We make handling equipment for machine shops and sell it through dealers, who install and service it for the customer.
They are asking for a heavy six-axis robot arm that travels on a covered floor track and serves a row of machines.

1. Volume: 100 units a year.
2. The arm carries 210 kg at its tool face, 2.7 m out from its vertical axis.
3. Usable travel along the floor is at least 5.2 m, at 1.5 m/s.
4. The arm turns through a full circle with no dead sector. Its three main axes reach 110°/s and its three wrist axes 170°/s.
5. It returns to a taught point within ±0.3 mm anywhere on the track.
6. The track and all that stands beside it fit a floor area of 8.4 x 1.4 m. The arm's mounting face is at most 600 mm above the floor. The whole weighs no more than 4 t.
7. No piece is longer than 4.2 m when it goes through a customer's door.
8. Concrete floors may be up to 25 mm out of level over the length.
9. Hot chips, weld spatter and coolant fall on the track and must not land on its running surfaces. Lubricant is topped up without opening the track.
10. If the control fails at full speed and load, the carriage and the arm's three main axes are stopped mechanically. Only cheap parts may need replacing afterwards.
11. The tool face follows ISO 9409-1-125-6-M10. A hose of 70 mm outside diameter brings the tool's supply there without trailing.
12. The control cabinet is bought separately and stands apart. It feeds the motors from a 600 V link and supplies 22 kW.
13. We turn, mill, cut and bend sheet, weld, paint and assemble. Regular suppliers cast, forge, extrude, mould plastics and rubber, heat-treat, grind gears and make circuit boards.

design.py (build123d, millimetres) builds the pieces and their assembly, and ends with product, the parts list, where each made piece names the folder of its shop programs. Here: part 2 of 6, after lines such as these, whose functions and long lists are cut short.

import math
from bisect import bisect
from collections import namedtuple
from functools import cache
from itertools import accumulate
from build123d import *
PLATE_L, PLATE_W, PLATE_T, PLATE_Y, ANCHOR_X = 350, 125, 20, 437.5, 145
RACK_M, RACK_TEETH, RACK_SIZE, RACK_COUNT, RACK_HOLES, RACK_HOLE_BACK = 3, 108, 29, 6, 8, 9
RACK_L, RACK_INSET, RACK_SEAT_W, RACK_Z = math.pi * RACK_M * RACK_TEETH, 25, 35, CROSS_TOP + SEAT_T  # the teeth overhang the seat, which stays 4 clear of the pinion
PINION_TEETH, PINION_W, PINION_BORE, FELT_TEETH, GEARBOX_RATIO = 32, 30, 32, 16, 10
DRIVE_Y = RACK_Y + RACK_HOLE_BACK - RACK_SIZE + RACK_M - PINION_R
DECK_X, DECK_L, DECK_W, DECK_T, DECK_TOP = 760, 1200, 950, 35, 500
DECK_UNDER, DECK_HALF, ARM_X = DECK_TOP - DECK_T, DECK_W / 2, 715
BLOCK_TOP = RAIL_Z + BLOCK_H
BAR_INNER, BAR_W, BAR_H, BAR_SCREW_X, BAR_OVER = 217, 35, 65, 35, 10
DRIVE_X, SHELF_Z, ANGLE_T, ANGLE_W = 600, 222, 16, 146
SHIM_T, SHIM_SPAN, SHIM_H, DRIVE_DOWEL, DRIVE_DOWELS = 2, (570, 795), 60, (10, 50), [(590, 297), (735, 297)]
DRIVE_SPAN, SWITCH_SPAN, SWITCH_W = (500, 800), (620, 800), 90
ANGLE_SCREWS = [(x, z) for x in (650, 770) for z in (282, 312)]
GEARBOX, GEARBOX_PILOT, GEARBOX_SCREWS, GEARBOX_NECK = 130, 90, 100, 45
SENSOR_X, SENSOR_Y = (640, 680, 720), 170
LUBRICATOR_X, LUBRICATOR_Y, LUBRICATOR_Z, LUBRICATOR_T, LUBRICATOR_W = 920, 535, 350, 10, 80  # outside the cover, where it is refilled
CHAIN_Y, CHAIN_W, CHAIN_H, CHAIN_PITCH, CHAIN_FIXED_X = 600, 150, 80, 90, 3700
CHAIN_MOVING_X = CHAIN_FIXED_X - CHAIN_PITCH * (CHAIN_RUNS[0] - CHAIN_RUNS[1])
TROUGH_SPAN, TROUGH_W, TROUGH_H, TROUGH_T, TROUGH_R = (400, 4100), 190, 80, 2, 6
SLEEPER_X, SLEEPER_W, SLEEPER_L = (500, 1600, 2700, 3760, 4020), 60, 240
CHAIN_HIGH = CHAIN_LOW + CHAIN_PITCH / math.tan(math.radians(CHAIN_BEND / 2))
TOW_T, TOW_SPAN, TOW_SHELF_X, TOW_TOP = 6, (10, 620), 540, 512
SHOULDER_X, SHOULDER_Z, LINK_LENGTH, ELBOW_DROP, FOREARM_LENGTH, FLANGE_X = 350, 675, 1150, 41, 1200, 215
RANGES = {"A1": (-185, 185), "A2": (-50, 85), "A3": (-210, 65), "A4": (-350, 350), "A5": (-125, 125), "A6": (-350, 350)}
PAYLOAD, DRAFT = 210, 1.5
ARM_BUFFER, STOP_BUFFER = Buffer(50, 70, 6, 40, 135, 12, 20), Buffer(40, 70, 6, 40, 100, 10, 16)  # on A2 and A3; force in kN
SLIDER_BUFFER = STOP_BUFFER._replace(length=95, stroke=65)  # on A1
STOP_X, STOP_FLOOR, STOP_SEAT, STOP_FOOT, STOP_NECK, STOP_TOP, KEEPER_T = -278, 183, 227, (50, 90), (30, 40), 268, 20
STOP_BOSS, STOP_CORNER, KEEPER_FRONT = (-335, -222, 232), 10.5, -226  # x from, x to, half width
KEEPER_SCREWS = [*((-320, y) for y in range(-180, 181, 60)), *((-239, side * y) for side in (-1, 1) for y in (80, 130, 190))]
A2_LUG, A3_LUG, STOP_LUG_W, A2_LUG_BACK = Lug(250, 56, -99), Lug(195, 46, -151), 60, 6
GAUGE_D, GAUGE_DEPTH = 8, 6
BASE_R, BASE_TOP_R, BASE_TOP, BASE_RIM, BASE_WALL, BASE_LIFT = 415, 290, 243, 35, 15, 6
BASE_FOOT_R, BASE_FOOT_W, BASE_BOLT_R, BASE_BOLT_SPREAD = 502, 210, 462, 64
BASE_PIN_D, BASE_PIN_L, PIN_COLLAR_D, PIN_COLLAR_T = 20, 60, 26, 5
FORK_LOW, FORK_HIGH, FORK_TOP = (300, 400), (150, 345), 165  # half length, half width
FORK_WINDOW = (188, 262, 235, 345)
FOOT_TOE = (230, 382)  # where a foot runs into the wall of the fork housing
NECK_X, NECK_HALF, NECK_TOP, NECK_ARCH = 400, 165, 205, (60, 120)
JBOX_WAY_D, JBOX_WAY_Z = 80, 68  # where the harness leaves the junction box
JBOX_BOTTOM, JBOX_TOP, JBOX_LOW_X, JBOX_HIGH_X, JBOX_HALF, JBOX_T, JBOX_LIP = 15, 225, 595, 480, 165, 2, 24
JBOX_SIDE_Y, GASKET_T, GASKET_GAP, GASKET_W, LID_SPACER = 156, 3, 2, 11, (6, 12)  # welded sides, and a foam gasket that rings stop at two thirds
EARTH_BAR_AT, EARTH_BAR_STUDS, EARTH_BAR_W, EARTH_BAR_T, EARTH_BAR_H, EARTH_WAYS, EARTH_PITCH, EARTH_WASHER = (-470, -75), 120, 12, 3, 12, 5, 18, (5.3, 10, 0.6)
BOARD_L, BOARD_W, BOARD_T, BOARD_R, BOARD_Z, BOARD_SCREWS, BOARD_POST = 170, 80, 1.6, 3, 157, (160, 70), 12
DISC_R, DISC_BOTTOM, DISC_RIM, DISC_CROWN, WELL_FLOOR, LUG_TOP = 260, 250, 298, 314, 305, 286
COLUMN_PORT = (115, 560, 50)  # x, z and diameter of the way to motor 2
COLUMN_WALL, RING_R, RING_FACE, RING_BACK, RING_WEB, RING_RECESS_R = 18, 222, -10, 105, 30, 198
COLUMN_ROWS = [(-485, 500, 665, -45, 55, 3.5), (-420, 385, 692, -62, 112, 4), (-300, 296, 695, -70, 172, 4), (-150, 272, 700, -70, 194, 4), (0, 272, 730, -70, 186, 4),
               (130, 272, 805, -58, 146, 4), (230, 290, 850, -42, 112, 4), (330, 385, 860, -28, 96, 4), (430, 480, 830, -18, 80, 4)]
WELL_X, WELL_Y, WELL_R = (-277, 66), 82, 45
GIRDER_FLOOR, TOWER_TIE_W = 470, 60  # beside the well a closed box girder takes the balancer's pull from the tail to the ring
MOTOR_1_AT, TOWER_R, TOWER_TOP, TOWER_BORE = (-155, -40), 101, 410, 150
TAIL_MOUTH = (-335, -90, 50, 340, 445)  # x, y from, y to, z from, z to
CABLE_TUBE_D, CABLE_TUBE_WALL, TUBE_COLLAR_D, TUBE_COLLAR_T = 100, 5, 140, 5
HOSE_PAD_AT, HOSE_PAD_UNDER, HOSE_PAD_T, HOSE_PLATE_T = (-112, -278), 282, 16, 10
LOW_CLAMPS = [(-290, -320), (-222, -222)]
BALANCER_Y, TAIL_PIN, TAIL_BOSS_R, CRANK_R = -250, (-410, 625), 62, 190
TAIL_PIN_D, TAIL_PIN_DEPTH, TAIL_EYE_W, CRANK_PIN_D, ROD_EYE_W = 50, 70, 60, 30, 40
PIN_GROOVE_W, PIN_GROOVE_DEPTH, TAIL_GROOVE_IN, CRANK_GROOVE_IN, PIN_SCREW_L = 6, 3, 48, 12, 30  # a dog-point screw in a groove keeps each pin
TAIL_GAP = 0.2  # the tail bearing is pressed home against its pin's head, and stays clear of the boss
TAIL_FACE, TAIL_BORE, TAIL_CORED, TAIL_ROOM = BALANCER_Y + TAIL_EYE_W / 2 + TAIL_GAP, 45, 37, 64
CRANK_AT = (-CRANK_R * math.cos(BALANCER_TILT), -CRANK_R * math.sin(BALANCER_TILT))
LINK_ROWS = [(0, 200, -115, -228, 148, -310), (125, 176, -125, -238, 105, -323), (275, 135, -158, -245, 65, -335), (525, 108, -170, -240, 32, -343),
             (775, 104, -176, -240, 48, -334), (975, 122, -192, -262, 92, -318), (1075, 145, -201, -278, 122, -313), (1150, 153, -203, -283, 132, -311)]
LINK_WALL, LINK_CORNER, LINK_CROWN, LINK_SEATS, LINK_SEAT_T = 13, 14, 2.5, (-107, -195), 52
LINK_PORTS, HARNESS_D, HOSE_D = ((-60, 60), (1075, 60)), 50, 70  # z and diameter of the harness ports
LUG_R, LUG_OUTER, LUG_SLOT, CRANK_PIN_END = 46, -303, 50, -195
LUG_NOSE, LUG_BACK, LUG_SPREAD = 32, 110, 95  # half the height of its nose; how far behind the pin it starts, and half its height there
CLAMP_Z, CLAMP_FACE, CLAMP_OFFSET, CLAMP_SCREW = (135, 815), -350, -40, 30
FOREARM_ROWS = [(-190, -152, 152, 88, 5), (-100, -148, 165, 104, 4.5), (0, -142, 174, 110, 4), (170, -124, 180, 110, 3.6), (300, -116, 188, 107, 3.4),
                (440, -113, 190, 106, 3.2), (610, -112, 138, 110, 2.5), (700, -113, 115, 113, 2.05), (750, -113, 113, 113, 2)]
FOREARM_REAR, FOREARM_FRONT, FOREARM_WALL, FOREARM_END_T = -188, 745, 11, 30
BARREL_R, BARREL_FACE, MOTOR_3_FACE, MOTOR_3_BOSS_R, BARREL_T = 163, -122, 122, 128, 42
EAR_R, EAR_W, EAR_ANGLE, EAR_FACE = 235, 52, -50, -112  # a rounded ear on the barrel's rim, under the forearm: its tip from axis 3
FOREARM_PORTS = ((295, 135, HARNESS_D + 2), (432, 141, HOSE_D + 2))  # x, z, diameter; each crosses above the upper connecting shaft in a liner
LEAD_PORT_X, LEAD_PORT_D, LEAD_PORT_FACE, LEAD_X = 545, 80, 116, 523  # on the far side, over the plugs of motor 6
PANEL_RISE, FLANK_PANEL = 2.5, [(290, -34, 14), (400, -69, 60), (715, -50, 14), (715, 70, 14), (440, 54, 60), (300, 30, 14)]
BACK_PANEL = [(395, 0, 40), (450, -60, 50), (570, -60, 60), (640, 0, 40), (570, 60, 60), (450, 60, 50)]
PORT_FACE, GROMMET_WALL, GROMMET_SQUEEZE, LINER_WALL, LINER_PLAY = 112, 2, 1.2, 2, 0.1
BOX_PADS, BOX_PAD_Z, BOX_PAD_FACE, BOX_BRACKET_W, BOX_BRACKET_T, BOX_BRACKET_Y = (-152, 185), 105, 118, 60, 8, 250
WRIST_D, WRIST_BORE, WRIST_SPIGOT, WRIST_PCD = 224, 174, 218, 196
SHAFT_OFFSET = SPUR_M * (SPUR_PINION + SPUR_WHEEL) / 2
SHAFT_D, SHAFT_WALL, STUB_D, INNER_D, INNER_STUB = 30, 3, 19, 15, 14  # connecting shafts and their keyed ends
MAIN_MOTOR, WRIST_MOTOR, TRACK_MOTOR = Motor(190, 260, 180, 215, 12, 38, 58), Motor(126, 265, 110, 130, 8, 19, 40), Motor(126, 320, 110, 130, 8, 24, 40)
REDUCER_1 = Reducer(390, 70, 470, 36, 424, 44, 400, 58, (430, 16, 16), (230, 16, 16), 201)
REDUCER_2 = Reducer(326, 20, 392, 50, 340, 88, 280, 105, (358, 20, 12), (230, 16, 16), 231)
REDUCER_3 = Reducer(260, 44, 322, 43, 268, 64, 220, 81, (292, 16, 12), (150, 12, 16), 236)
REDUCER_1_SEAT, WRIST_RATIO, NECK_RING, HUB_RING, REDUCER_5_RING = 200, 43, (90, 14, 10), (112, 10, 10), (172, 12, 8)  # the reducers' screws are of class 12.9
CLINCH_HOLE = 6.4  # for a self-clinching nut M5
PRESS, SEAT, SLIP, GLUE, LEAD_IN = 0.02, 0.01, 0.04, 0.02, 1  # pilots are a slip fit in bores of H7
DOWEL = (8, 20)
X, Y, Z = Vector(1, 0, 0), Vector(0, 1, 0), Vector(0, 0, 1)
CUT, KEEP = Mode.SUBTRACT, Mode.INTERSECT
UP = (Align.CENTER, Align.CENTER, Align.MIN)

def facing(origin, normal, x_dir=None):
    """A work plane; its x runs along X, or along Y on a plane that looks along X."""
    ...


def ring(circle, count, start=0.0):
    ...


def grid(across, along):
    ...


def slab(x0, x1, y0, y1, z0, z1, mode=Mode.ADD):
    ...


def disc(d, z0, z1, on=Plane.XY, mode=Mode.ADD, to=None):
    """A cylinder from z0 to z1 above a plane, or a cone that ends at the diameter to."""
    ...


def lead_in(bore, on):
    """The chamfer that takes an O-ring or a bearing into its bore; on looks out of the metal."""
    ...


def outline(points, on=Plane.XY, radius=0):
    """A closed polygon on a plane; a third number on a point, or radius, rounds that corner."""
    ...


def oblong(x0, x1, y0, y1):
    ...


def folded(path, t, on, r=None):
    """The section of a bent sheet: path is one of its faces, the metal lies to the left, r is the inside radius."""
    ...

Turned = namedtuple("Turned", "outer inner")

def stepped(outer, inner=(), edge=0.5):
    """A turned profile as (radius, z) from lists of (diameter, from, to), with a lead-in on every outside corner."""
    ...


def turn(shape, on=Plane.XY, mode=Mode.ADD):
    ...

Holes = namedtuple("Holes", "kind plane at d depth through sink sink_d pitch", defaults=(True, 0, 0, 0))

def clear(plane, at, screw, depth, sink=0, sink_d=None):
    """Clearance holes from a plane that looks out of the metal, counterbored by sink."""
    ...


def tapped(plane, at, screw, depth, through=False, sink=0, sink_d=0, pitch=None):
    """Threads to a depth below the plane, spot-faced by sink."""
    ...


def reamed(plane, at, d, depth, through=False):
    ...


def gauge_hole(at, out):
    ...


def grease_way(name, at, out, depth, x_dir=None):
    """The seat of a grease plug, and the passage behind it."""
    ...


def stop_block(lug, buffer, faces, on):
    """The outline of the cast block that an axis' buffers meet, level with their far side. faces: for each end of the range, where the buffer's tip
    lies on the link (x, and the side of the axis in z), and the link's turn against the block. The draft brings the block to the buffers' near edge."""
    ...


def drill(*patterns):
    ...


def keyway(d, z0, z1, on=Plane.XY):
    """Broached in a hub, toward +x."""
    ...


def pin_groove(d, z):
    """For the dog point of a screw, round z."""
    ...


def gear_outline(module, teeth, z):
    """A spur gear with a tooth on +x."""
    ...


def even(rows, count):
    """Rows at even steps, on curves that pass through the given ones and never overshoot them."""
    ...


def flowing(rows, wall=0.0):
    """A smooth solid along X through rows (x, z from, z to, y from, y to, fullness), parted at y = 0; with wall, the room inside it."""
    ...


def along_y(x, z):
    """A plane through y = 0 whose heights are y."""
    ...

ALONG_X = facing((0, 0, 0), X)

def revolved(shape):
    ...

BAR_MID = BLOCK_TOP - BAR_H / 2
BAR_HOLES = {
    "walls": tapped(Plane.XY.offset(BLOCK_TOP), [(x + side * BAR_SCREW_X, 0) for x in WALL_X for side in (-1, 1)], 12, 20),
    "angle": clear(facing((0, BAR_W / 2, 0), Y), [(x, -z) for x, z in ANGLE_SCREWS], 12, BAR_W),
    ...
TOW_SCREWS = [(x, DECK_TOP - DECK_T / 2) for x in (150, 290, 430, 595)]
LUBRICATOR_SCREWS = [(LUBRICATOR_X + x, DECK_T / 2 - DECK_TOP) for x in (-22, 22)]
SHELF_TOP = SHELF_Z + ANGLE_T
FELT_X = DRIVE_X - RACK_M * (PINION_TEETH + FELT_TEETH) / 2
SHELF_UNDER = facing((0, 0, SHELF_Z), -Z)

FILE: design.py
DRIVE_BACK = facing((0, BAR_INNER - SHIM_T, 0), Y)
DRIVE_HOLES = {
    "bar": tapped(DRIVE_BACK, BAR_HOLES["angle"].at, 12, ANGLE_T, True),
    "dowels": reamed(DRIVE_BACK, BAR_HOLES["dowels"].at, DRIVE_DOWEL[0], ANGLE_T, True),
    "gearbox": clear(SHELF_UNDER, [(DRIVE_X + x, -DRIVE_Y + y) for x, y in grid(GEARBOX_SCREWS, GEARBOX_SCREWS)], 8, ANGLE_T, 8.5),
    "felt": tapped(SHELF_UNDER, [(FELT_X, -DRIVE_Y)], 8, ANGLE_T, True),
}
SWITCH_HOLES = {
    "bar": tapped(facing((0, -BAR_INNER, 0), -Y), ANGLE_SCREWS, 12, ANGLE_T, True),
    "sensors": tapped(SHELF_UNDER, [(x, SENSOR_Y) for x in SENSOR_X], 18, ANGLE_T, True),
}


def angle_section(side, back, width, x):
    shape = [(back, BLOCK_TOP), (back - ANGLE_T, BLOCK_TOP), (back - ANGLE_T, SHELF_TOP), (back - width, SHELF_TOP), (back - width, SHELF_Z), (back, SHELF_Z)]
    return outline([(side * y, z) for y, z in shape], Plane.YZ.offset(x))


def make_drive_bracket():
    with BuildPart() as bracket:
        extrude(angle_section(1, BAR_INNER - SHIM_T, ANGLE_W, DRIVE_SPAN[0]), DRIVE_SPAN[1] - DRIVE_SPAN[0], dir=X)
        disc(GEARBOX_PILOT, SHELF_Z, SHELF_TOP, Plane.XY.shift_origin((DRIVE_X, DRIVE_Y, 0)), CUT)
        drill(*DRIVE_HOLES.values())
    return bracket.part


def make_drive_shim():
    face = DRIVE_BACK.offset(SHIM_T)
    with BuildPart() as shim:
        extrude(outline(oblong(*SHIM_SPAN, -BAR_MID - SHIM_H / 2, -BAR_MID + SHIM_H / 2), DRIVE_BACK, 3), SHIM_T)
        drill(clear(face, BAR_HOLES["angle"].at, 12, SHIM_T), clear(face, BAR_HOLES["dowels"].at, DRIVE_DOWEL[0], SHIM_T))
    return shim.part


def make_switch_bracket():
    with BuildPart() as bracket:
        extrude(angle_section(-1, BAR_INNER, SWITCH_W, SWITCH_SPAN[0]), SWITCH_SPAN[1] - SWITCH_SPAN[0], dir=X)
        drill(*SWITCH_HOLES.values())
    return bracket.part


LUBRICATOR_HOLES = {"deck": clear(facing((0, DECK_HALF + LUBRICATOR_T, 0), Y), LUBRICATOR_SCREWS, 8, LUBRICATOR_T),
                    "lubricator": tapped(Plane.XY.offset(LUBRICATOR_Z), [(LUBRICATOR_X, LUBRICATOR_Y)], 16, LUBRICATOR_T, True)}


def make_lubricator_bracket():
    under = LUBRICATOR_Z - LUBRICATOR_T
    with BuildPart() as bracket:
        extrude(folded([(DECK_HALF, DECK_TOP), (DECK_HALF, under), (LUBRICATOR_Y + 40, under)], LUBRICATOR_T, Plane.YZ.offset(LUBRICATOR_X), 12), LUBRICATOR_W / 2, both=True)
        drill(*LUBRICATOR_HOLES.values())
    return bracket.part


PINION_Z = RACK_Z + 1
PINION_SHAPE = stepped([(RACK_M * (PINION_TEETH + 2), 0, PINION_W)], [(PINION_BORE - PRESS, 0, PINION_W)])
END_WASHER_D, END_WASHER_T = 46, 8
END_WASHER_SHAPE = Turned([(END_WASHER_D / 2 - 1, 0), (END_WASHER_D / 2, 1), (END_WASHER_D / 2, END_WASHER_T)], [(11.2, 0), (5.5, 5.7), (5.5, END_WASHER_T)])


def gear(shape, module, teeth, bore=None):
    """A spur gear, keyed if its bore is named; a tooth and the keyway lie on +x, and a hub below z = 0."""
    z0, z1 = shape.outer[0][1], shape.outer[-1][1]
    with BuildPart() as wheel:
        extrude(gear_outline(module, teeth, 0), z1, dir=Z)
        if z0 < 0:
            turn(Turned([point for point in shape.outer if point[1] <= 0 and 2 * point[0] < module * teeth], ()))
        turn(Turned(shape.inner, ()), mode=CUT)
        if bore:
            keyway(bore, z0, z1)
    return wheel.part


def make_track_pinion():
    return gear(PINION_SHAPE, RACK_M, PINION_TEETH, PINION_BORE)


def make_pinion_washer():
    return revolved(END_WASHER_SHAPE)


# ================================================================ cable chain
TOW_SHELF = CHAIN_HIGH - CHAIN_H / 2
CHAIN_SCREWS = [(60, -45), (60, 45)]
TOW_HOLES = {"deck": clear(facing((0, DECK_HALF + TOW_T, 0), Y), [(x, -z) for x, z in TOW_SCREWS], 8, TOW_T),
             "chain": tapped(Plane.XY.offset(TOW_SHELF), [(CHAIN_MOVING_X - DECK_X + x, CHAIN_Y + y) for x, y in CHAIN_SCREWS], 6, TOW_T, True)}


def make_tow_bracket():
    with BuildPart() as bracket:
        extrude(folded([(DECK_HALF, TOW_TOP), (DECK_HALF, TOW_SHELF - TOW_T), (CHAIN_Y + CHAIN_W / 2, TOW_SHELF - TOW_T)], TOW_T, Plane.YZ.offset(TOW_SPAN[0]), 8), TOW_SPAN[1] - TOW_SPAN[0], dir=X)
        extrude(outline([(0, DECK_UNDER, 0), (TOW_SHELF_X, DECK_UNDER, 10), (TOW_SHELF_X, TOW_SHELF - 20, 0), (0, TOW_SHELF - 20, 0)], Plane.XZ), -CHAIN_Y - CHAIN_W, mode=CUT)
        drill(*TOW_HOLES.values())
    return bracket.part


FEED_X = SLEEPER_X[-1]
TROUGH_SCREWS = [(x, y) for x in SLEEPER_X[-2:] for _, y in CHAIN_SCREWS]
SLEEPER_HOLES = {"trough": tapped(Plane.XY.offset(PLATE_T), [(0, y) for _, y in CHAIN_SCREWS], 6, PLATE_T, True),
                 "anchor": clear(Plane.XY.offset(PLATE_T), [(0, TROUGH_W / 2 + 25)], 10, PLATE_T)}


def make_chain_trough():
    half = TROUGH_W / 2
    with BuildPart() as trough:
        extrude(folded([(-half, TROUGH_H), (-half, 0), (half, 0), (half, TROUGH_H)], TROUGH_T, Plane.YZ.offset(TROUGH_SPAN[0]), TROUGH_R), TROUGH_SPAN[1] - TROUGH_SPAN[0], dir=X)
        drill(clear(Plane.XY.offset(TROUGH_T), TROUGH_SCREWS, 6, TROUGH_T))
    return trough.part


def make_trough_sleeper():
    with BuildPart() as sleeper:
        slab(-SLEEPER_W / 2, SLEEPER_W / 2, -TROUGH_W / 2, SLEEPER_L - TROUGH_W / 2, 0, PLATE_T)
        drill(*SLEEPER_HOLES.values())
    return sleeper.part


# ================================================================ base
def bolt_ring(spec, start=0.0):
    return ring(spec[0], spec[1], start)


def motor_ring(motor):
    return ring(motor.circle, 4, 45)


BASE_FEET = (45, 135, 225, 315)
BASE_BOLTS = [tuple(Vector(BASE_BOLT_R, side * BASE_BOLT_SPREAD).rotate(Axis.Z, a))[:2] for a in BASE_FEET for side in (-1, 1)]
BASE_PINS = ring(2 * BASE_BOLT_R, 2, 45)
BASE_PLATE_UNDER, BASE_RECESS = REDUCER_1_SEAT - 32, REDUCER_1.flange + 8
BASE_HOLES = {
    "deck": clear(Plane.XY.offset(BASE_RIM), BASE_BOLTS, 24, BASE_RIM),
    "pins": reamed(Plane.XY.offset(BASE_RIM), BASE_PINS, BASE_PIN_D, BASE_RIM, True),
    "reducer": clear(facing((0, 0, BASE_PLATE_UNDER), -Z), bolt_ring(REDUCER_1.case_ring), 16, REDUCER_1_SEAT - BASE_PLATE_UNDER),
    "box": tapped(facing((-NECK_X, 0, (JBOX_BOTTOM + JBOX_TOP) / 2), -X), grid(240, 110), 8, 14),
    "keeper": tapped(Plane.XY.offset(STOP_SEAT), KEEPER_SCREWS, 10, 23),
    "gauge": reamed(facing((BASE_TOP_R + 13, 0, 226), X), [(0, 0)], GAUGE_D, GAUGE_DEPTH + 4),
}
LUG_ROOT, LUG_TIP = Vector(DISC_R - 30, 36), Vector(DISC_R + 46, 20)
LUG_FLANK = Z.cross(LUG_TIP - LUG_ROOT).normalized()
LUG_AT_STOP = LUG_FLANK.rotate(Axis.Z, RANGES["A1"][1] + 1)  # the hard stop lies a degree past the range
STOP_SLIDE = round((LUG_AT_STOP.X * STOP_X - LUG_FLANK.dot(LUG_ROOT) - STOP_NECK[0] / 2) / LUG_AT_STOP.Y + (STOP_NECK[1] - STOP_NECK[0]) / 2, 1)
STOP_SLOT = (STOP_FOOT[0] + 0.4, 2 * (STOP_SLIDE + SLIDER_BUFFER.length) + STOP_FOOT[1])


def stop_way(z):
    return outline([(STOP_X + x, y) for x, y in oblong(-STOP_SLOT[0] / 2, STOP_SLOT[0] / 2, -STOP_SLOT[1] / 2, STOP_SLOT[1] / 2)], Plane.XY.offset(z), STOP_CORNER)


def stop_boss(z):
    return outline(oblong(STOP_BOSS[0], STOP_BOSS[1], -STOP_BOSS[2], STOP_BOSS[2]), Plane.XY.offset(z), 14)


def base_body(wall):
    """Cone, fork housing and neck; with wall, the room under them."""
    low, slope = BASE_LIFT - 10 * bool(wall), wall * 1.2
    top = BASE_PLATE_UNDER + 3 if wall else BASE_TOP
    flare = (BASE_R - BASE_TOP_R) / (BASE_TOP - BASE_RIM)
    with BuildPart() as body:
        turn(Turned([(BASE_R + 2 - slope, low), (BASE_R - slope, BASE_RIM - 4), (BASE_R - slope - flare * (top - BASE_RIM), top, 12)], ()))
        rows = ((low, FORK_LOW[0] + 2, FORK_LOW[1] + 2), (BASE_RIM - 8, *FORK_LOW), (FORK_TOP - wall, *FORK_HIGH))
        loft([outline(oblong(-x + slope, x - slope, -y + slope, y - slope), Plane.XY.offset(z), 40) for z, x, y in rows], ruled=True)
        rows = ((low, NECK_X + 9, NECK_HALF + 8), (min(NECK_TOP - wall, top - 6), NECK_X + 3, NECK_HALF))
        loft([outline(oblong(-x + 2.3 * wall, 0, -y + wall, y - wall), Plane.XY.offset(z), 20) for z, x, y in rows])
    return body.part


def base_pads():
    half = BASE_FOOT_W / 2
    pad = [(BASE_R - 50, -half - 25, 0), (BASE_FOOT_R - 12, -half + 8, 30), (BASE_FOOT_R, 0, 200), (BASE_FOOT_R - 12, half - 8, 30), (BASE_R - 50, half + 25, 0)]
    return [outline(pad, Plane.XY.rotated((0, 0, angle))) for angle in BASE_FEET]


def fork_windows():
    x0, x1, y0, y1 = FORK_WINDOW
    for sx, sy in grid(2, 2):
        extrude(outline(oblong(sx * x0, sx * x1, sy * y0, sy * y1), Plane.XY.offset(BASE_LIFT), 16), BASE_TOP, taper=-2, mode=CUT)


@cache
def base_outside():
    with BuildPart() as outside:
        add(base_body(0))
        extrude(base_pads(), BASE_RIM, taper=2)
        extrude(stop_boss(STOP_SEAT), BASE_RIM - STOP_SEAT, taper=-DRAFT)
        slab(-NECK_X - 20, -NECK_X, -NECK_HALF - 20, NECK_HALF + 20, 0, NECK_TOP + 5, CUT)
        fork_windows()
        for bolt in BASE_BOLTS:
            disc(58, BASE_RIM, BASE_RIM + 100, Plane.XY.shift_origin((*bolt, 0)), CUT, 66)
    return outside.part


@cache
def base_room():
    half, high = NECK_ARCH
    with BuildPart() as room:
        add(base_body(BASE_WALL))
        disc(REDUCER_1.flange, BASE_PLATE_UNDER, BASE_PLATE_UNDER + 6, mode=CUT, to=REDUCER_1.flange + 12)
        for bolt in BASE_BOLTS:
            disc(86, -5, BASE_RIM + 27, Plane.XY.shift_origin((*bolt, 0)), CUT, 90)  # the feet stay solid round their bolts
        for sx, sy in grid(2, 2):
            disc(36, -5, BASE_RIM - 10, Plane.XY.shift_origin((sx * FOOT_TOE[0], sy * FOOT_TOE[1], 0)), CUT, 38)
        extrude(outline([(-half - 8, -5, 0), (half + 8, -5, 0), (half, high, 25), (-half, high, 25)], Plane.YZ.offset(-NECK_X - 20)), 70, dir=X)
    return room.part


@cache
def make_base():
    with BuildPart() as base:
        add(base_outside())
        add(base_room(), mode=CUT)
        slab(BASE_R - 1, BASE_R + 10, -80, 80, 0, BASE_RIM + 5, CUT)  # where the gate is milled off
        disc(BASE_RECESS, REDUCER_1_SEAT, BASE_TOP, mode=CUT)
        slab(-BASE_R, STOP_BOSS[1], -BASE_TOP_R, BASE_TOP_R, STOP_SEAT, BASE_TOP + 1, CUT)
        extrude(stop_way(STOP_FLOOR), STOP_SEAT - STOP_FLOOR, mode=CUT)
        disc(REDUCER_1.pilot, 0, BASE_TOP, mode=CUT)
        lead_in(REDUCER_1.pilot, Plane.XY.offset(REDUCER_1_SEAT))
        drill(*BASE_HOLES.values())
    return base.part


STOP_FOOT_H, STOP_PIN_H = STOP_SEAT - STOP_FLOOR - 0.3, STOP_TOP - STOP_FLOOR
STOP_PIN_HOLES = [tapped(facing((0, side * STOP_FOOT[1] / 2, (STOP_SEAT - STOP_FLOOR) / 2), Y * side), [(0, 0)], SLIDER_BUFFER.screw, SLIDER_BUFFER.stud + 3) for side in (-1, 1)]
KEEPER_HOLES = clear(Plane.XY.offset(STOP_SEAT + KEEPER_T), KEEPER_SCREWS, 10, KEEPER_T, 10)


def make_stop_pin():
    with BuildPart() as pin:
        Box(*STOP_FOOT, STOP_FOOT_H, align=UP)
        with BuildSketch():
            SlotOverall(STOP_NECK[1], STOP_NECK[0], rotation=90)
        extrude(amount=STOP_PIN_H)
        drill(*STOP_PIN_HOLES)
    return pin.part

def make_stop_keeper():
    """Its slot leaves room for the buffers' stroke."""
    with BuildPart() as keeper:
        with BuildSketch(Plane.XY.offset(STOP_SEAT)):
            add(outline(oblong(STOP_BOSS[0], KEEPER_FRONT, -STOP_BOSS[2], STOP_BOSS[2]), radius=14))
            Circle(BASE_RECESS / 2 + 1, mode=CUT)
            with Locations((STOP_X, 0)):
                SlotOverall(2 * (STOP_SLIDE + SLIDER_BUFFER.stroke) + STOP_NECK[1] + 3, STOP_NECK[0] + 1.5, rotation=90, mode=CUT)
        extrude(amount=KEEPER_T)
        drill(KEEPER_HOLES)
    return keeper.part


# ================================================================ column
SHOULDER = along_y(SHOULDER_X, SHOULDER_Z)
TAIL = along_y(*TAIL_PIN)
TOWER = Plane.XY.shift_origin((*MOTOR_1_AT, 0))
COLUMN_SEAT = REDUCER_1_SEAT + REDUCER_1.face
INPUT_BORE, TUBE_ROOM_TOP = 60, COLUMN_SEAT + TUBE_COLLAR_T + 0.2  # the reducer shuts the cable tube's collar in
INPUT_RING, INPUT_RING_DEPTH = (62, 3), 2.3  # an O-ring on the reducer's face shuts the input gear's way
INPUT_RING_D = INPUT_RING[0] + 2 * INPUT_RING[1]
COLUMN_DOWEL, COLUMN_DOWEL_R, COLUMN_DOWEL_ANGLE = (12, 30), 170, 160  # a diamond pin clocks the column, and with it motor 1, to the reducer's output
COLUMN_DOWEL_AT = ring(2 * COLUMN_DOWEL_R, 1, COLUMN_DOWEL_ANGLE)
HOSE_PAD_SCREWS = [(HOSE_PAD_AT[0] + dx, HOSE_PAD_AT[1]) for dx in (-22, 22)]
A2_BLOCK = stop_block(A2_LUG, ARM_BUFFER, [(-A2_LUG_BACK - ARM_BUFFER.length, side, angle) for side, angle in zip((1, -1), RANGES["A2"])], facing((SHOULDER_X, 0, SHOULDER_Z), -Y))
FILLER_AT = (0, -150)  # over the passage into reducer 1
COLUMN_HOLES = {
    "reducer 1": tapped(facing((0, 0, COLUMN_SEAT), -Z), bolt_ring(REDUCER_1.output_ring), 16, 30),
    "dowel": reamed(facing((0, 0, COLUMN_SEAT), -Z), [(x, -y) for x, y in COLUMN_DOWEL_AT], COLUMN_DOWEL[0], COLUMN_DOWEL[1] / 2),
    "motor 1": tapped(TOWER.offset(TOWER_TOP), motor_ring(MAIN_MOTOR), 12, 24),
    "hose plate": clear(Plane.XY.offset(HOSE_PAD_UNDER + HOSE_PAD_T), HOSE_PAD_SCREWS, 10, HOSE_PAD_T),
    "reducer 2": clear(SHOULDER.offset(RING_WEB), bolt_ring(REDUCER_2.case_ring), 12, RING_WEB - RING_FACE),
    "motor 2": tapped(SHOULDER.offset(RING_WEB), motor_ring(MAIN_MOTOR), 12, RING_WEB - RING_FACE - REDUCER_2.back - 2, True),
    "earth": tapped(Plane.XY.offset(WELL_FLOOR), [(0, -85)], 6, 12),
    "pin screw": tapped(facing((TAIL_PIN[0] - TAIL_BOSS_R + 8, TAIL_FACE + TAIL_GROOVE_IN, TAIL_PIN[1]), -X), [(0, 0)], 8, TAIL_BOSS_R - 8 - TAIL_BORE / 2, True),
    "gauge 1": gauge_hole((LUG_TIP.X, 0, (DISC_BOTTOM + LUG_TOP) / 2), X),
    "gauge 2": gauge_hole((SHOULDER_X + RING_R - 1, 40, SHOULDER_Z), X),
    **grease_way("filler", (*FILLER_AT, WELL_FLOOR), Z, WELL_FLOOR - COLUMN_SEAT),
}


def column_lug():
    return outline([(LUG_ROOT.X, -LUG_ROOT.Y, 0), (LUG_TIP.X, -LUG_TIP.Y, 10), (LUG_TIP.X, LUG_TIP.Y, 10), (LUG_ROOT.X, LUG_ROOT.Y, 0)], Plane.XY.offset(DISC_BOTTOM))


def hose_pad():
    x, y = HOSE_PAD_AT
    return outline([(x - 42, y - 20, 12), (x + 42, y - 20, 12), (x + 45, y + 90, 0), (x - 45, y + 90, 0)], Plane.XY.offset(HOSE_PAD_UNDER))


@cache
def column_outside():
    with BuildPart() as outside:
        add(flowing(COLUMN_ROWS))
        turn(Turned([(DISC_R, DISC_BOTTOM), (DISC_R, DISC_RIM, 10), (100, DISC_CROWN)], ()))
        turn(Turned([(RING_R - 1, RING_FACE), (RING_R, 0), (RING_R - 4, RING_BACK, 14)], ()), SHOULDER)
        disc(2 * TAIL_BOSS_R, -5, TAIL_FACE, TAIL, to=2 * TAIL_BOSS_R - 24)
        with BuildPart():
            extrude(column_lug(), LUG_TOP - DISC_BOTTOM)
            extrude(outline([(-40, DISC_BOTTOM), (40, DISC_BOTTOM), (40, LUG_TOP - 1), (0, LUG_TOP), (-40, LUG_TOP - 1)], Plane.YZ), 2 * DISC_R, dir=X, mode=KEEP)
        extrude(hose_pad(), HOSE_PAD_T)
        extrude(A2_BLOCK, A2_BLOCK.center().Y, taper=-DRAFT)
        disc(2 * RING_RECESS_R + 8, RING_FACE, -110, SHOULDER, CUT, 2 * RING_RECESS_R + 30)
        disc(2 * RING_RECESS_R - 6, RING_WEB, RING_BACK + 80, SHOULDER, CUT, 2 * RING_RECESS_R + 6)
    return outside.part


@cache
def column_posts():
    """The motor's tower, which stands in the well and props its rear wall."""
    with BuildPart() as posts:
        disc(2 * TOWER_R, DISC_RIM - 14, TOWER_TOP, TOWER)
        for ear in motor_ring(MAIN_MOTOR):
            disc(34, DISC_RIM - 14, TOWER_TOP, TOWER.shift_origin(TOWER.from_local_coords(ear)))
        slab(WELL_X[0] - 4, MOTOR_1_AT[0], MOTOR_1_AT[1] - TOWER_TIE_W / 2, MOTOR_1_AT[1] + TOWER_TIE_W / 2, DISC_RIM - 14, TOWER_TOP - 6)
        disc(TOWER_BORE, WELL_FLOOR, TOWER_TOP, TOWER, CUT)
    return posts.part


@cache
def column_room():
    mouth, y0, y1, z0, z1 = TAIL_MOUTH
    rear, front = WELL_X[0] - COLUMN_WALL, WELL_X[1] + COLUMN_WALL
    with BuildPart() as room:
        add(flowing(COLUMN_ROWS, COLUMN_WALL))
        slab(COLUMN_ROWS[0][0] + COLUMN_WALL, SHOULDER_X + 10, -200, 200, WELL_FLOOR, 900, KEEP)
        disc(2 * RING_R + 4, -200, 200, SHOULDER, CUT)
        disc(2 * TAIL_BOSS_R - 16, -200, 200, TAIL, CUT)
        turn(Turned([(TAIL_CORED / 2, TAIL_FACE - 30), (TAIL_CORED / 2, TAIL_FACE + TAIL_PIN_DEPTH + 6), (TAIL_ROOM / 2, TAIL_FACE + TAIL_PIN_DEPTH + 30), (TAIL_ROOM / 2, 48, 12)], ()), TAIL)
        disc(TAIL_ROOM - 14, 0, 80, facing((TAIL_PIN[0], 5, TAIL_PIN[1]), X))
        extrude(outline(oblong(rear, front, -DISC_R, WELL_Y + COLUMN_WALL), Plane.XY.offset(GIRDER_FLOOR), WELL_R + COLUMN_WALL), 400, mode=CUT)  # the well's lining
        slab(rear, front, 0, DISC_R, GIRDER_FLOOR, GIRDER_FLOOR + COLUMN_WALL, CUT)
        slab(rear, WELL_X[0] + 1, -DISC_R, 0, WELL_FLOOR, GIRDER_FLOOR, CUT)
        extrude(A2_BLOCK, A2_BLOCK.center().Y + 16, mode=CUT)  # the wall is thicker behind the block
        extrude(outline(oblong(*WELL_X, -DISC_R - 40, WELL_Y), Plane.XY.offset(WELL_FLOOR), WELL_R), 520)
        extrude(outline(oblong(y0, y1, z0, z1), Plane.YZ.offset(mouth), 30), -215)
        disc(COLUMN_PORT[2], 40, 220, along_y(*COLUMN_PORT[:2]))
    return room.part


@cache
def make_column():
    with BuildPart() as column:
        add(column_outside())
        add(column_room(), mode=CUT)
        add(column_posts())
        disc(REDUCER_1.output, DISC_BOTTOM, COLUMN_SEAT, mode=CUT)
        disc(CABLE_TUBE_D, DISC_BOTTOM, WELL_FLOOR + 1, mode=CUT)
        disc(TUBE_COLLAR_D + 1, DISC_BOTTOM, TUBE_ROOM_TOP, mode=CUT)
        disc(INPUT_BORE, DISC_BOTTOM, WELL_FLOOR + 1, TOWER, CUT)
        disc(INPUT_RING_D, COLUMN_SEAT, COLUMN_SEAT + INPUT_RING_DEPTH, TOWER, CUT)
        disc(MAIN_MOTOR.pilot, TOWER_TOP - 6, TOWER_TOP, TOWER, CUT)
        disc(REDUCER_2.pilot, RING_FACE, RING_FACE + REDUCER_2.back + 2, SHOULDER, CUT)
        lead_in(REDUCER_2.pilot, facing((SHOULDER_X, RING_FACE, SHOULDER_Z), -Y))
        disc(MAIN_MOTOR.pilot, RING_FACE, RING_WEB, SHOULDER, CUT)
        disc(TAIL_BORE, TAIL_FACE, TAIL_FACE + TAIL_PIN_DEPTH, TAIL, CUT)
        drill(*COLUMN_HOLES.values())
    return column.part


# ================================================================ link arm
LINK_ENDS = (along_y(0, 0), along_y(0, LINK_LENGTH))
LINK_RECESS = 8
CRANK = along_y(*CRANK_AT)
LUG_UP = Vector(LUG_NOSE - LUG_SPREAD, 0, LUG_BACK + LUG_R).normalized()
LUG_HALF = LUG_UP.dot(Vector(-LUG_R, 0, LUG_NOSE))
LINK_HOLES = {
    "reducer 2": tapped(LINK_ENDS[0].offset(LINK_SEATS[0] - LINK_RECESS), bolt_ring(REDUCER_2.output_ring), 16, 26),
    "reducer 3": tapped(LINK_ENDS[1].offset(LINK_SEATS[1] - LINK_RECESS), bolt_ring(REDUCER_3.output_ring), 16, 26),
    "clamps": tapped(facing((0, CLAMP_FACE, 0), -Y), [(0, z + side * CLAMP_SCREW) for z in CLAMP_Z for side in (-1, 1)], 8, 14),
    "earth": tapped(facing((19, LINK_SEATS[1] - LINK_SEAT_T, LINK_PORTS[1][0] + 3), -Y), [(0, 0)], 6, 12),  # behind the upper port
    "pin screw": tapped(facing(CRANK.offset(CRANK_PIN_END - CRANK_GROOVE_IN).origin + LUG_UP * LUG_HALF, LUG_UP, Y), [(0, 0)], 8, LUG_HALF - CRANK_PIN_D / 2 + 0.5, True),
    "A2 buffers": tapped(facing((-A2_LUG_BACK, A2_LUG.y, 0), -X), [(0, -A2_LUG.r), (0, A2_LUG.r)], ARM_BUFFER.screw, ARM_BUFFER.stud + 3),
    **{f"A3 {name} buffer": tapped(facing((side * STOP_LUG_W / 2, A3_LUG.y, LINK_LENGTH - A3_LUG.r), X * side), [(0, 0)], STOP_BUFFER.screw, STOP_BUFFER.stud + 3) for name, side in (("rear", -1), ("front", 1))},
    "gauge 2": gauge_hole((LINK_ROWS[0][1], -170, 0), X),
    "gauge 3": gauge_hole((0, -245, LINK_LENGTH + LINK_ROWS[-1][1] - 2), Z),
}


def link_body(wall):
    """A loft of faceted sections that closes round both axes; with wall, the room inside it, which follows the widest section so that the wall stays even."""
    def barrel(row, way):
        z, half, inner, crease, flat, outer = row
        r, out = half - wall, []
        for angle in map(math.radians, (15, 30, 44, 56, 66, 74, 80)):
            drop = r * math.sin(angle)
            face = math.sqrt(max((flat - wall / 2) ** 2 - drop ** 2, (0.42 * r * math.cos(angle)) ** 2))
            fall = max(drop - flat + wall / 2 + 8, 0) / (half - flat + 12)
            out.append((z + way * drop, r * math.cos(angle), inner - wall, crease + wall / 2, face, outer + wall + (crease - outer - 14 - wall / 2) * min(fall, 1)))
        return out
    middle = [(z, half - wall * 1.05, inner - wall, crease + wall / 2, flat - wall / 2, outer + wall) for z, half, inner, crease, flat, outer in LINK_ROWS]
    lean, crown, wires = math.tan(math.radians(DRAFT)), math.tan(math.radians(LINK_CROWN)), []
    rows = even([*barrel(LINK_ROWS[0], -1)[::-1], *middle, *barrel(LINK_ROWS[-1], 1)], 41 if wall else 101)
    for z, half, inner, crease, flat, outer in (row for k, row in enumerate(rows) if k % 2 == 0 or not wall < row[0] < LINK_LENGTH):
        r = 0 if wall else min(LINK_CORNER, 0.3 * half)
        side = [(flat, outer + crown * flat, r), (half, crease, r), (half, inner - lean * half, r)]
        wires.append(outline([(0, outer, 0), *side, (0, inner, 0), *((-x, y, r) for x, y, r in side[::-1])], Plane.XY.offset(z)).outer_wire())
    return Solid.make_loft(wires, ruled=True)


def stop_lugs():
    """What carries the buffers: above and below axis 2, and below axis 3. Each is a side view, from its tip to its root."""
    (tip, elbow_tip), half = (lug.y + lug.high / 2 for lug in (A2_LUG, A3_LUG)), A3_LUG.high / 2
    near, far, elbow = A2_LUG.r - A2_LUG.high / 2, A2_LUG.r + A2_LUG.high / 2, LINK_LENGTH - A3_LUG.r
    shoulder = [[(tip, near), (tip, far), (-185, far + 40), (-185, 180), (-118, 180)], [(tip, -near), (tip, -far), (-130, -far), (-215, -180), (-118, -180)]]
    with BuildPart() as lugs:
        extrude(outline([(elbow_tip, elbow + half), (elbow_tip, elbow - half), (-220, elbow - half - 40), (-220, elbow + half)], Plane.YZ, 5), STOP_LUG_W / 2, taper=DRAFT)
        mirror(about=Plane.YZ)
        for reach in (STOP_LUG_W - A2_LUG_BACK, -A2_LUG_BACK):
            extrude([outline(side, Plane.YZ, 5) for side in shoulder], reach, taper=DRAFT)
    return lugs.part


def clamp_pad(z):
    return outline(oblong(-19, 19, z - CLAMP_SCREW - 19, z + CLAMP_SCREW + 19), facing((0, CLAMP_FACE, 0), -Y), 18)


@cache
def link_outside():
    x, z = CRANK_AT
    with BuildPart() as lug:
        nose = [(x + LUG_BACK, z - LUG_SPREAD, 0), (x + LUG_BACK, z + LUG_SPREAD, 0), (x - LUG_R, z + LUG_NOSE, 34), (x - LUG_R, z - LUG_NOSE, 34)]
        extrude(outline(nose, Plane.XZ.offset(150)), 170)
        extrude(outline([(x - 60, LUG_OUTER + 1.2), (x + 120, LUG_OUTER - 2.4), (x + 120, -152), (x - 60, -190)], Plane.XY.offset(z - 120)), 240, mode=KEEP)
    with BuildPart() as outside:
        add(link_body(0))
        add([lug.part, stop_lugs()])
        for end, seat, reducer in zip(LINK_ENDS, LINK_SEATS, (REDUCER_2, REDUCER_3)):
            disc(reducer.output + 44, seat, seat - 30, end)
        for z in CLAMP_Z:
            extrude(clamp_pad(z), -50)
        add(link_slot(), mode=CUT)
    return outside.part


def link_slot():
    """The way of the balancer's rod between the lugs."""
    x, z = CRANK_AT
    with BuildPart() as slot:
        fan = [(x - 80, z + 190, 0), (x + 50, z + 50, 40), (x + 54, z - 190, 0), (x - 80, z - 190, 0)]
        extrude(outline(fan, Plane.XZ.offset(-BALANCER_Y)), 60, both=True)
        half = LUG_SLOT / 2
        extrude(outline([(x + 60, BALANCER_Y - half + 1), (x + 60, BALANCER_Y + half - 1), (x - 90, BALANCER_Y + half + 3), (x - 90, BALANCER_Y - half - 3)], Plane.XY.offset(z - 200)), 400, mode=KEEP)
    return slot.part


@cache
def link_room():
    x, z = CRANK_AT
    with BuildPart() as room:
        add(link_body(LINK_WALL))
        for end, seat, reducer in zip(LINK_ENDS, LINK_SEATS, (REDUCER_2, REDUCER_3)):
            disc(reducer.output_ring[0] + 44, seat, seat - LINK_SEAT_T, end, CUT)
            disc(reducer.output_ring[0] - 50, seat + 40, seat - LINK_SEAT_T - 10, end)
        slab(x - 60, x + 70, -340, CRANK_PIN_END + 14, z - 220, z + 135, CUT)
        add(stop_lugs(), mode=CUT)
        for z in CLAMP_Z:
            slab(-19, 19, CLAMP_FACE, CLAMP_FACE + 28, z - CLAMP_SCREW - 15, z + CLAMP_SCREW + 15, CUT)
        for z, d in LINK_PORTS:
            disc(d, -262, -370, along_y(0, z))
    return room.part


@cache
def make_link_arm():
    with BuildPart() as link:
        add(link_outside())
        add(link_room(), mode=CUT)
        for end, seat, reducer in zip(LINK_ENDS, LINK_SEATS, (REDUCER_2, REDUCER_3)):
            disc(reducer.output, seat, seat - LINK_RECESS, end, CUT)
        disc(CRANK_PIN_D, LUG_OUTER - 5, CRANK_PIN_END, CRANK, CUT)
        drill(*LINK_HOLES.values())
    return link.part


# ================================================================ forearm
ELBOW = along_y(0, ELBOW_DROP)
SHAFT_LINES = [facing((0, 0, side * SHAFT_OFFSET), X) for side in (1, -1)]
ARM_RING, WRIST_RING = ring(WRIST_PCD, 12, 15), [p for p in ring(WRIST_PCD, 12) if abs(p[0]) > 1]
BOX_PAD_SCREWS = [(x + dx, BOX_PAD_Z) for x in BOX_PADS for dx in (-17, 17)]
SPIGOT_H, ARM_DOWEL, CASE_DOWEL = 6, [(WRIST_PCD / 2, 0)], [(80, 0)]  # spigots centre the wrist's housings and dowels clock them
A3_BLOCK = stop_block(A3_LUG, STOP_BUFFER, [(side * (STOP_LUG_W / 2 + STOP_BUFFER.length), -1, -angle) for side, angle in zip((-1, 1), RANGES["A3"])], facing((0, 0, ELBOW_DROP), -Y))
LEAD_PORT = along_y(LEAD_PORT_X, 0)
FOREARM_HOLES = {
    "reducer 3": tapped(facing((0, BARREL_FACE, ELBOW_DROP), -Y), bolt_ring(REDUCER_3.case_ring), 12, 26),
    "motor 3": tapped(ELBOW.offset(MOTOR_3_FACE), motor_ring(MAIN_MOTOR), 12, 24),
    "box": tapped(along_y(0, 0).offset(BOX_PAD_FACE), [(x, -z) for x, z in BOX_PAD_SCREWS], 8, 16),
    "motors": tapped(facing((FOREARM_REAR, 0, 0), -X), [(y, z + side * SHAFT_OFFSET) for side in (-1, 1) for y, z in motor_ring(WRIST_MOTOR)], 8, 18),
    "wrist": tapped(ALONG_X.offset(FOREARM_FRONT), ARM_RING, 10, 22),
    "earth": tapped(ELBOW.offset(MOTOR_3_FACE), [(0, -111)], 6, 12),
    "dowel": reamed(ALONG_X.offset(FOREARM_FRONT), ARM_DOWEL, DOWEL[0], DOWEL[1] / 2 + 2),
    "gauge": gauge_hole((0, -85, ELBOW_DROP + BARREL_R + 1.5), Z),
}


def forearm_body(wall):
    return flowing([(x, z0, z1, -half, half, n) for x, z0, z1, half, n in FOREARM_ROWS], wall)


def liner_size(d):
    return d + 2 * GROMMET_WALL + 2 * LINER_WALL


def forearm_panels():
    with BuildPart() as panels:
        extrude(outline(FLANK_PANEL, Plane.XZ.offset(50)), 80, taper=DRAFT)
        mirror(about=Plane.XZ)
        extrude(outline(BACK_PANEL, Plane.XY.offset(95)), 120)
        add(forearm_body(-PANEL_RISE), mode=KEEP)
    return panels.part


def block_foot():
    """Ties the stop's block to the barrel, just under its face."""
    middle = A3_BLOCK.center()
    return outline(oblong(BARREL_R - 14, A3_LUG.r + 10, -38, 38), facing((0, BARREL_FACE + 4, ELBOW_DROP), -Y, (middle.X, 0, middle.Z - ELBOW_DROP)))


def barrel_ear():
    along = X.rotate(Axis.Y, -EAR_ANGLE)
    return outline(oblong(BARREL_R - 50, EAR_R, -EAR_W / 2, EAR_W / 2), facing((0, EAR_FACE, ELBOW_DROP), -Y, along), EAR_W / 2 - 2)


def box_pad(x):
    return outline(oblong(x - 31, x + 31, -BOX_PAD_Z - 18, -BOX_PAD_Z + 18), along_y(0, 0).offset(BOX_PAD_FACE), 14)


@cache
def forearm_outside():
    with BuildPart() as outside:
        add(forearm_body(0))
        add(forearm_panels())
        turn(Turned([(BARREL_R, BARREL_FACE), (BARREL_R + 4, 0), (MOTOR_3_BOSS_R + 12, 60), (MOTOR_3_BOSS_R, MOTOR_3_FACE)], ()), ELBOW)
        for x, z, d in FOREARM_PORTS:
            turn(Turned([(d / 2 + 11, -PORT_FACE), (d / 2 + 15, 0), (d / 2 + 11, PORT_FACE)], ()), along_y(x, z))
        for x in BOX_PADS:
            extrude(box_pad(x), BOX_PAD_FACE - 30, dir=-Y, taper=-DRAFT)
        for face in (A3_BLOCK, block_foot(), barrel_ear()):
            extrude(face, face.center().Y, taper=-DRAFT)
        disc(LEAD_PORT_D + 24, 80, LEAD_PORT_FACE, LEAD_PORT, to=LEAD_PORT_D + 20)
    return outside.part


@cache
def forearm_room():
    with BuildPart() as room:
        add(forearm_body(FOREARM_WALL))
        slab(FOREARM_REAR + FOREARM_END_T, FOREARM_FRONT - FOREARM_END_T - 5, -200, 200, -200, 250, KEEP)
        disc(2 * BARREL_R - 8, BARREL_FACE, BARREL_FACE + BARREL_T, ELBOW, CUT)
        disc(2 * MOTOR_3_BOSS_R, MOTOR_3_FACE, MOTOR_3_FACE - 38, ELBOW, CUT)
        for x in BOX_PADS:
            slab(x - 32, x + 32, BOX_PAD_FACE - 28, BOX_PAD_FACE, BOX_PAD_Z - 16, BOX_PAD_Z + 16, CUT)
        extrude(A3_BLOCK, A3_BLOCK.center().Y + 80, mode=CUT)  # the wall is thicker behind the block
        disc(LEAD_PORT_D - 6, 60, LEAD_PORT_FACE + 30, LEAD_PORT)
        disc(WRIST_BORE, FOREARM_FRONT - 60, FOREARM_FRONT + 60, ALONG_X)
        for line in SHAFT_LINES:
            disc(SHAFT_D + 8, FOREARM_FRONT - 60, FOREARM_FRONT + 60, line)
            disc(WRIST_MOTOR.pilot - 10, FOREARM_REAR - 50, FOREARM_REAR + 50, line)
        for x, z, d in FOREARM_PORTS:
            disc(d + 2, -PORT_FACE - 30, PORT_FACE + 30, along_y(x, z))
        disc(REDUCER_3.pilot - 6, BARREL_FACE - 40, BARREL_FACE + BARREL_T + 6, ELBOW)
        disc(MAIN_MOTOR.pilot - 6, MOTOR_3_FACE + 40, MOTOR_3_FACE - 50, ELBOW)
    return room.part


@cache
def make_forearm():
    with BuildPart() as forearm:
        add(forearm_outside())
        add(forearm_room(), mode=CUT)
        slab(FOREARM_REAR, FOREARM_FRONT, -200, 200, -250, 250, KEEP)
        disc(REDUCER_3.pilot, BARREL_FACE, BARREL_FACE + BARREL_T + 6, ELBOW, CUT)
        lead_in(REDUCER_3.pilot, FOREARM_HOLES["reducer 3"].plane)
        disc(MAIN_MOTOR.pilot, MOTOR_3_FACE, MOTOR_3_FACE - 50, ELBOW, CUT)
        for x, z, d in FOREARM_PORTS:
            disc(liner_size(d) + LINER_PLAY, -PORT_FACE, PORT_FACE, along_y(x, z), CUT)
        disc(LEAD_PORT_D, 80, LEAD_PORT_FACE, LEAD_PORT, CUT)
        turn(Turned([(WRIST_D, FOREARM_FRONT - SPIGOT_H), (WRIST_D, FOREARM_FRONT)], [((WRIST_SPIGOT - SLIP) / 2, FOREARM_FRONT - SPIGOT_H), ((WRIST_SPIGOT - SLIP) / 2, FOREARM_FRONT)]), ALONG_X, CUT)
        for line in SHAFT_LINES:
            disc(WRIST_MOTOR.pilot, FOREARM_REAR, FOREARM_REAR + 6, line, CUT)
        drill(*FOREARM_HOLES.values())
    return forearm.part


def liner(d):
    """Keeps what crosses the forearm off the connecting shafts."""
    with BuildPart() as tube:
        with BuildSketch():
            Circle(liner_size(d) / 2)
            Circle(liner_size(d) / 2 - LINER_WALL, mode=CUT)
        extrude(amount=-2 * PORT_FACE)
    return tube.part


def make_harness_liner():
    return liner(FOREARM_PORTS[0][2])


def make_hose_liner():
    return liner(FOREARM_PORTS[1][2])


# ================================================================ fittings of the arm
CABLE_TUBE_ENDS = REDUCER_1_SEAT - REDUCER_1.back - 10, WELL_FLOOR + 8
CABLE_TUBE_SHAPE = stepped([(CABLE_TUBE_D - 0.4, CABLE_TUBE_ENDS[0], COLUMN_SEAT), (TUBE_COLLAR_D, COLUMN_SEAT, COLUMN_SEAT + TUBE_COLLAR_T), (CABLE_TUBE_D - 0.4, COLUMN_SEAT + TUBE_COLLAR_T, CABLE_TUBE_ENDS[1])],
                           [(CABLE_TUBE_D - 2 * CABLE_TUBE_WALL, *CABLE_TUBE_ENDS)], 1)
TAIL_HEAD, PIN_PRESS = (84, TAIL_EYE_W + TAIL_GAP, TAIL_EYE_W + 11), 0.06
TAIL_PIN_SEATS, CRANK_PIN_SEATS = (TAIL_BORE + PIN_PRESS, TAIL_PIN_D + SEAT), (CRANK_PIN_D - GLUE, CRANK_PIN_D + PIN_PRESS)
TAIL_PIN_SHAPE = stepped([(TAIL_PIN_SEATS[0], 4 - TAIL_PIN_DEPTH, 0), (TAIL_PIN_SEATS[1], 0, TAIL_HEAD[1]), TAIL_HEAD], edge=1)
CRANK_PIN_L, CRANK_PIN_GRIP = CRANK_PIN_END - LUG_OUTER, 28  # it slides through the rod's bearing and is pressed in the outer lug only
CRANK_PIN_SHAPE = stepped([(CRANK_PIN_SEATS[0], 0, CRANK_PIN_L - CRANK_PIN_GRIP), (CRANK_PIN_SEATS[1], CRANK_PIN_L - CRANK_PIN_GRIP, CRANK_PIN_L)], edge=1)
TAIL_GROOVE, CRANK_GROOVE = (TAIL_BORE, -TAIL_GROOVE_IN), (CRANK_PIN_D, CRANK_GROOVE_IN)
TAIL_PIN_HOLE, CRANK_PIN_HOLE = tapped(Plane.XY.offset(TAIL_HEAD[2]), [(0, 0)], 16, 24), tapped(Plane.XY.offset(CRANK_PIN_L), [(0, 0)], 12, 18)  # for the puller


def make_cable_tube():
    return revolved(CABLE_TUBE_SHAPE)


def drilled_pin(shape, hole, groove=None):
    with BuildPart() as pin:
        turn(shape)
        if groove:
            pin_groove(*groove)
        drill(hole)
    return pin.part


def make_tail_pin():
    return drilled_pin(TAIL_PIN_SHAPE, TAIL_PIN_HOLE, TAIL_GROOVE)


def make_crank_pin():
    return drilled_pin(CRANK_PIN_SHAPE, CRANK_PIN_HOLE, CRANK_GROOVE)


CLAMP_RISE = 52
HOSE_PLATE_HOLES = {"column": tapped(Plane.XY.offset(HOSE_PLATE_T), HOSE_PAD_SCREWS, 10, HOSE_PLATE_T, True),
                    "clamps": tapped(Plane.XY.offset(HOSE_PLATE_T), [(x + side * CLAMP_SCREW, y) for x, y in LOW_CLAMPS for side in (-1, 1)], 8, HOSE_PLATE_T, True)}


def make_hose_plate():
    (x, y), (x1, y1), (x2, y2) = HOSE_PAD_AT, *LOW_CLAMPS
    with BuildPart() as plate:
        extrude(outline([(x + 42, y + 18), (x2 + 45, y + 40), (x2 + 45, y2 + 20), (x2 - 50, y2 + 20), (x1 - 50, y1 + 20), (x1 - 50, y1 - 22), (x1 + 60, y1 - 22), (x + 42, y - 22)], radius=10), HOSE_PLATE_T, dir=Z)
        drill(*HOSE_PLATE_HOLES.values())
    return plate.part


JBOX_SLOPE = Vector(JBOX_LOW_X - JBOX_HIGH_X, 0, JBOX_TOP - JBOX_BOTTOM).normalized()
JBOX_BACK = facing((-JBOX_LOW_X, 0, JBOX_BOTTOM), JBOX_SLOPE.cross(Y), JBOX_SLOPE)
JBOX_SLANT = math.hypot(JBOX_LOW_X - JBOX_HIGH_X, JBOX_TOP - JBOX_BOTTOM)
PLUG_X, PLUGS = -535, {"motor": (-10, 110, 44), "data": (112, 56, 44)}  # y, length, width
RESOLVER_PLUGS, BUS_PLUG = [(-55 + 22 * k, 30) for k in range(6)], (52, -29)  # on the board
BOARD_ON, JBOX_WAY = facing((-NECK_X - JBOX_T, 0, BOARD_Z), -X), facing((-NECK_X, 0, JBOX_WAY_Z), -X)
LID_SCREWS = [(u, v) for u in (18, JBOX_SLANT - 18) for v in (-130, 0, 130)]

JBOX_HOLES = {
    "base": clear(BASE_HOLES["box"].plane.offset(JBOX_T), BASE_HOLES["box"].at, 8, JBOX_T),
    "posts": Holes("drill", BOARD_ON, grid(*BOARD_SCREWS), 4.2, JBOX_T),
    "nuts": Holes("drill", JBOX_BACK, LID_SCREWS, CLINCH_HOLE, JBOX_T),
    "plugs": clear(Plane.XY.offset(JBOX_BOTTOM + JBOX_T), [(PLUG_X, y + side * (length / 2 + 10)) for y, length, _ in PLUGS.values() for side in (-1, 1)], 4, JBOX_T),
    "earth": Holes("drill", Plane.XY.offset(JBOX_BOTTOM + JBOX_T), [(EARTH_BAR_AT[0], EARTH_BAR_AT[1] + side * EARTH_BAR_STUDS / 2) for side in (-1, 1)], 5, JBOX_T),
}


def make_junction_box():
    low, high = Vector(-JBOX_LOW_X, JBOX_BOTTOM), Vector(-JBOX_HIGH_X, JBOX_TOP)
    lip = (high - low).normalized() * (JBOX_LIP + 8)
    half = JBOX_HALF - 2 * JBOX_T - 0.2
    with BuildPart() as box:
        extrude(folded([tuple(low + lip)[:2], tuple(low)[:2], (-NECK_X, JBOX_BOTTOM), (-NECK_X, JBOX_TOP), tuple(high)[:2], tuple(high - lip)[:2]], JBOX_T, Plane.XZ), half, both=True)
        disc(JBOX_WAY_D, 0, JBOX_T, JBOX_WAY, CUT)
        for y, length, width in PLUGS.values():
            extrude(outline(oblong(PLUG_X - width / 2 + 5, PLUG_X + width / 2 - 5, y - length / 2, y + length / 2), Plane.XY.offset(JBOX_BOTTOM), 3), JBOX_T, mode=CUT)
        drill(*JBOX_HOLES.values())
    return box.part


def make_junction_side():
    """Fills the folded box; between the lips its edge stands flush with them."""
    low, high, lip = Vector(-JBOX_LOW_X, JBOX_BOTTOM), Vector(-JBOX_HIGH_X, JBOX_TOP), JBOX_LIP + 8
    up, sine = (high - low).normalized(), JBOX_SLOPE.Z
    inward = -Z.cross(up) * JBOX_T
    feet = [corner + Vector(JBOX_T * (1 + way * up.X) / sine, way * JBOX_T) for corner, way in ((low, 1), (high, -1))]
    edge = [low + up * lip + inward, low + up * lip, high - up * lip, high - up * lip + inward]
    corners = [(feet[1].X, feet[1].Y, JBOX_T), (-NECK_X - JBOX_T, JBOX_TOP - JBOX_T, JBOX_T), (-NECK_X - JBOX_T, JBOX_BOTTOM + JBOX_T, JBOX_T), (feet[0].X, feet[0].Y, JBOX_T)]
    with BuildPart() as side:
        extrude(outline([*((p.X, p.Y, 0) for p in edge), *corners], Plane.XZ), JBOX_T)
    return side.part


LID_ON = JBOX_BACK.offset(GASKET_GAP)
LID_HOLES = clear(LID_ON.offset(JBOX_T), LID_SCREWS, 5, JBOX_T)
LID_EARTH = Holes("drill", Plane(LID_ON.from_local_coords((JBOX_SLANT / 2, -110)), JBOX_SLOPE, -LID_ON.z_dir), [(0, 0)], 5, JBOX_T)


def make_lid_gasket():
    half, lip = JBOX_HALF - 2 * JBOX_T, JBOX_LIP + 8
    with BuildPart() as gasket:
        extrude(outline(oblong(5, JBOX_SLANT - 5, -half, half), radius=4), GASKET_T)
        extrude(outline(oblong(lip - 1, JBOX_SLANT - lip + 1, GASKET_W - half, half - GASKET_W), radius=6), GASKET_T, mode=CUT)
        drill(Holes("drill", Plane.XY.offset(GASKET_T), LID_SCREWS, LID_SPACER[1], GASKET_T))
    return gasket.part


def make_junction_lid():
    across = Plane(LID_ON.origin, LID_ON.y_dir, JBOX_SLOPE)
    with BuildPart() as lid:
        extrude(folded([(JBOX_HALF, -260), (JBOX_HALF, JBOX_T), (-JBOX_HALF, JBOX_T), (-JBOX_HALF, -260)], JBOX_T, across.offset(-120)), JBOX_SLANT + 240, dir=JBOX_SLOPE)
        corners = [LID_ON.from_local_coords((u, 0, v)) for u, v in ((JBOX_SLANT, -6), (JBOX_SLANT, 5), (0, 5), (0, -6))]
        extrude(outline([(-NECK_X - 2, JBOX_BOTTOM - 3), (-NECK_X - 2, JBOX_TOP), *((p.X, p.Z) for p in corners)], Plane.XZ), JBOX_HALF + 1, both=True, mode=KEEP)
        drill(LID_HOLES, LID_EARTH)
    return lid.part


def make_resolver_board():
    with BuildPart() as board:
        extrude(outline(oblong(-BOARD_L / 2, BOARD_L / 2, -BOARD_W / 2, BOARD_W / 2), radius=BOARD_R), BOARD_T)
        drill(Holes("drill", Plane.XY.offset(BOARD_T), grid(*BOARD_SCREWS), 3.2, BOARD_T))
    return board.part


# ================================================================ hose box on the forearm
BRACKET_TOP_SCREWS = [(0, BOX_PAD_FACE + 45), (0, BOX_BRACKET_Y - 20)]
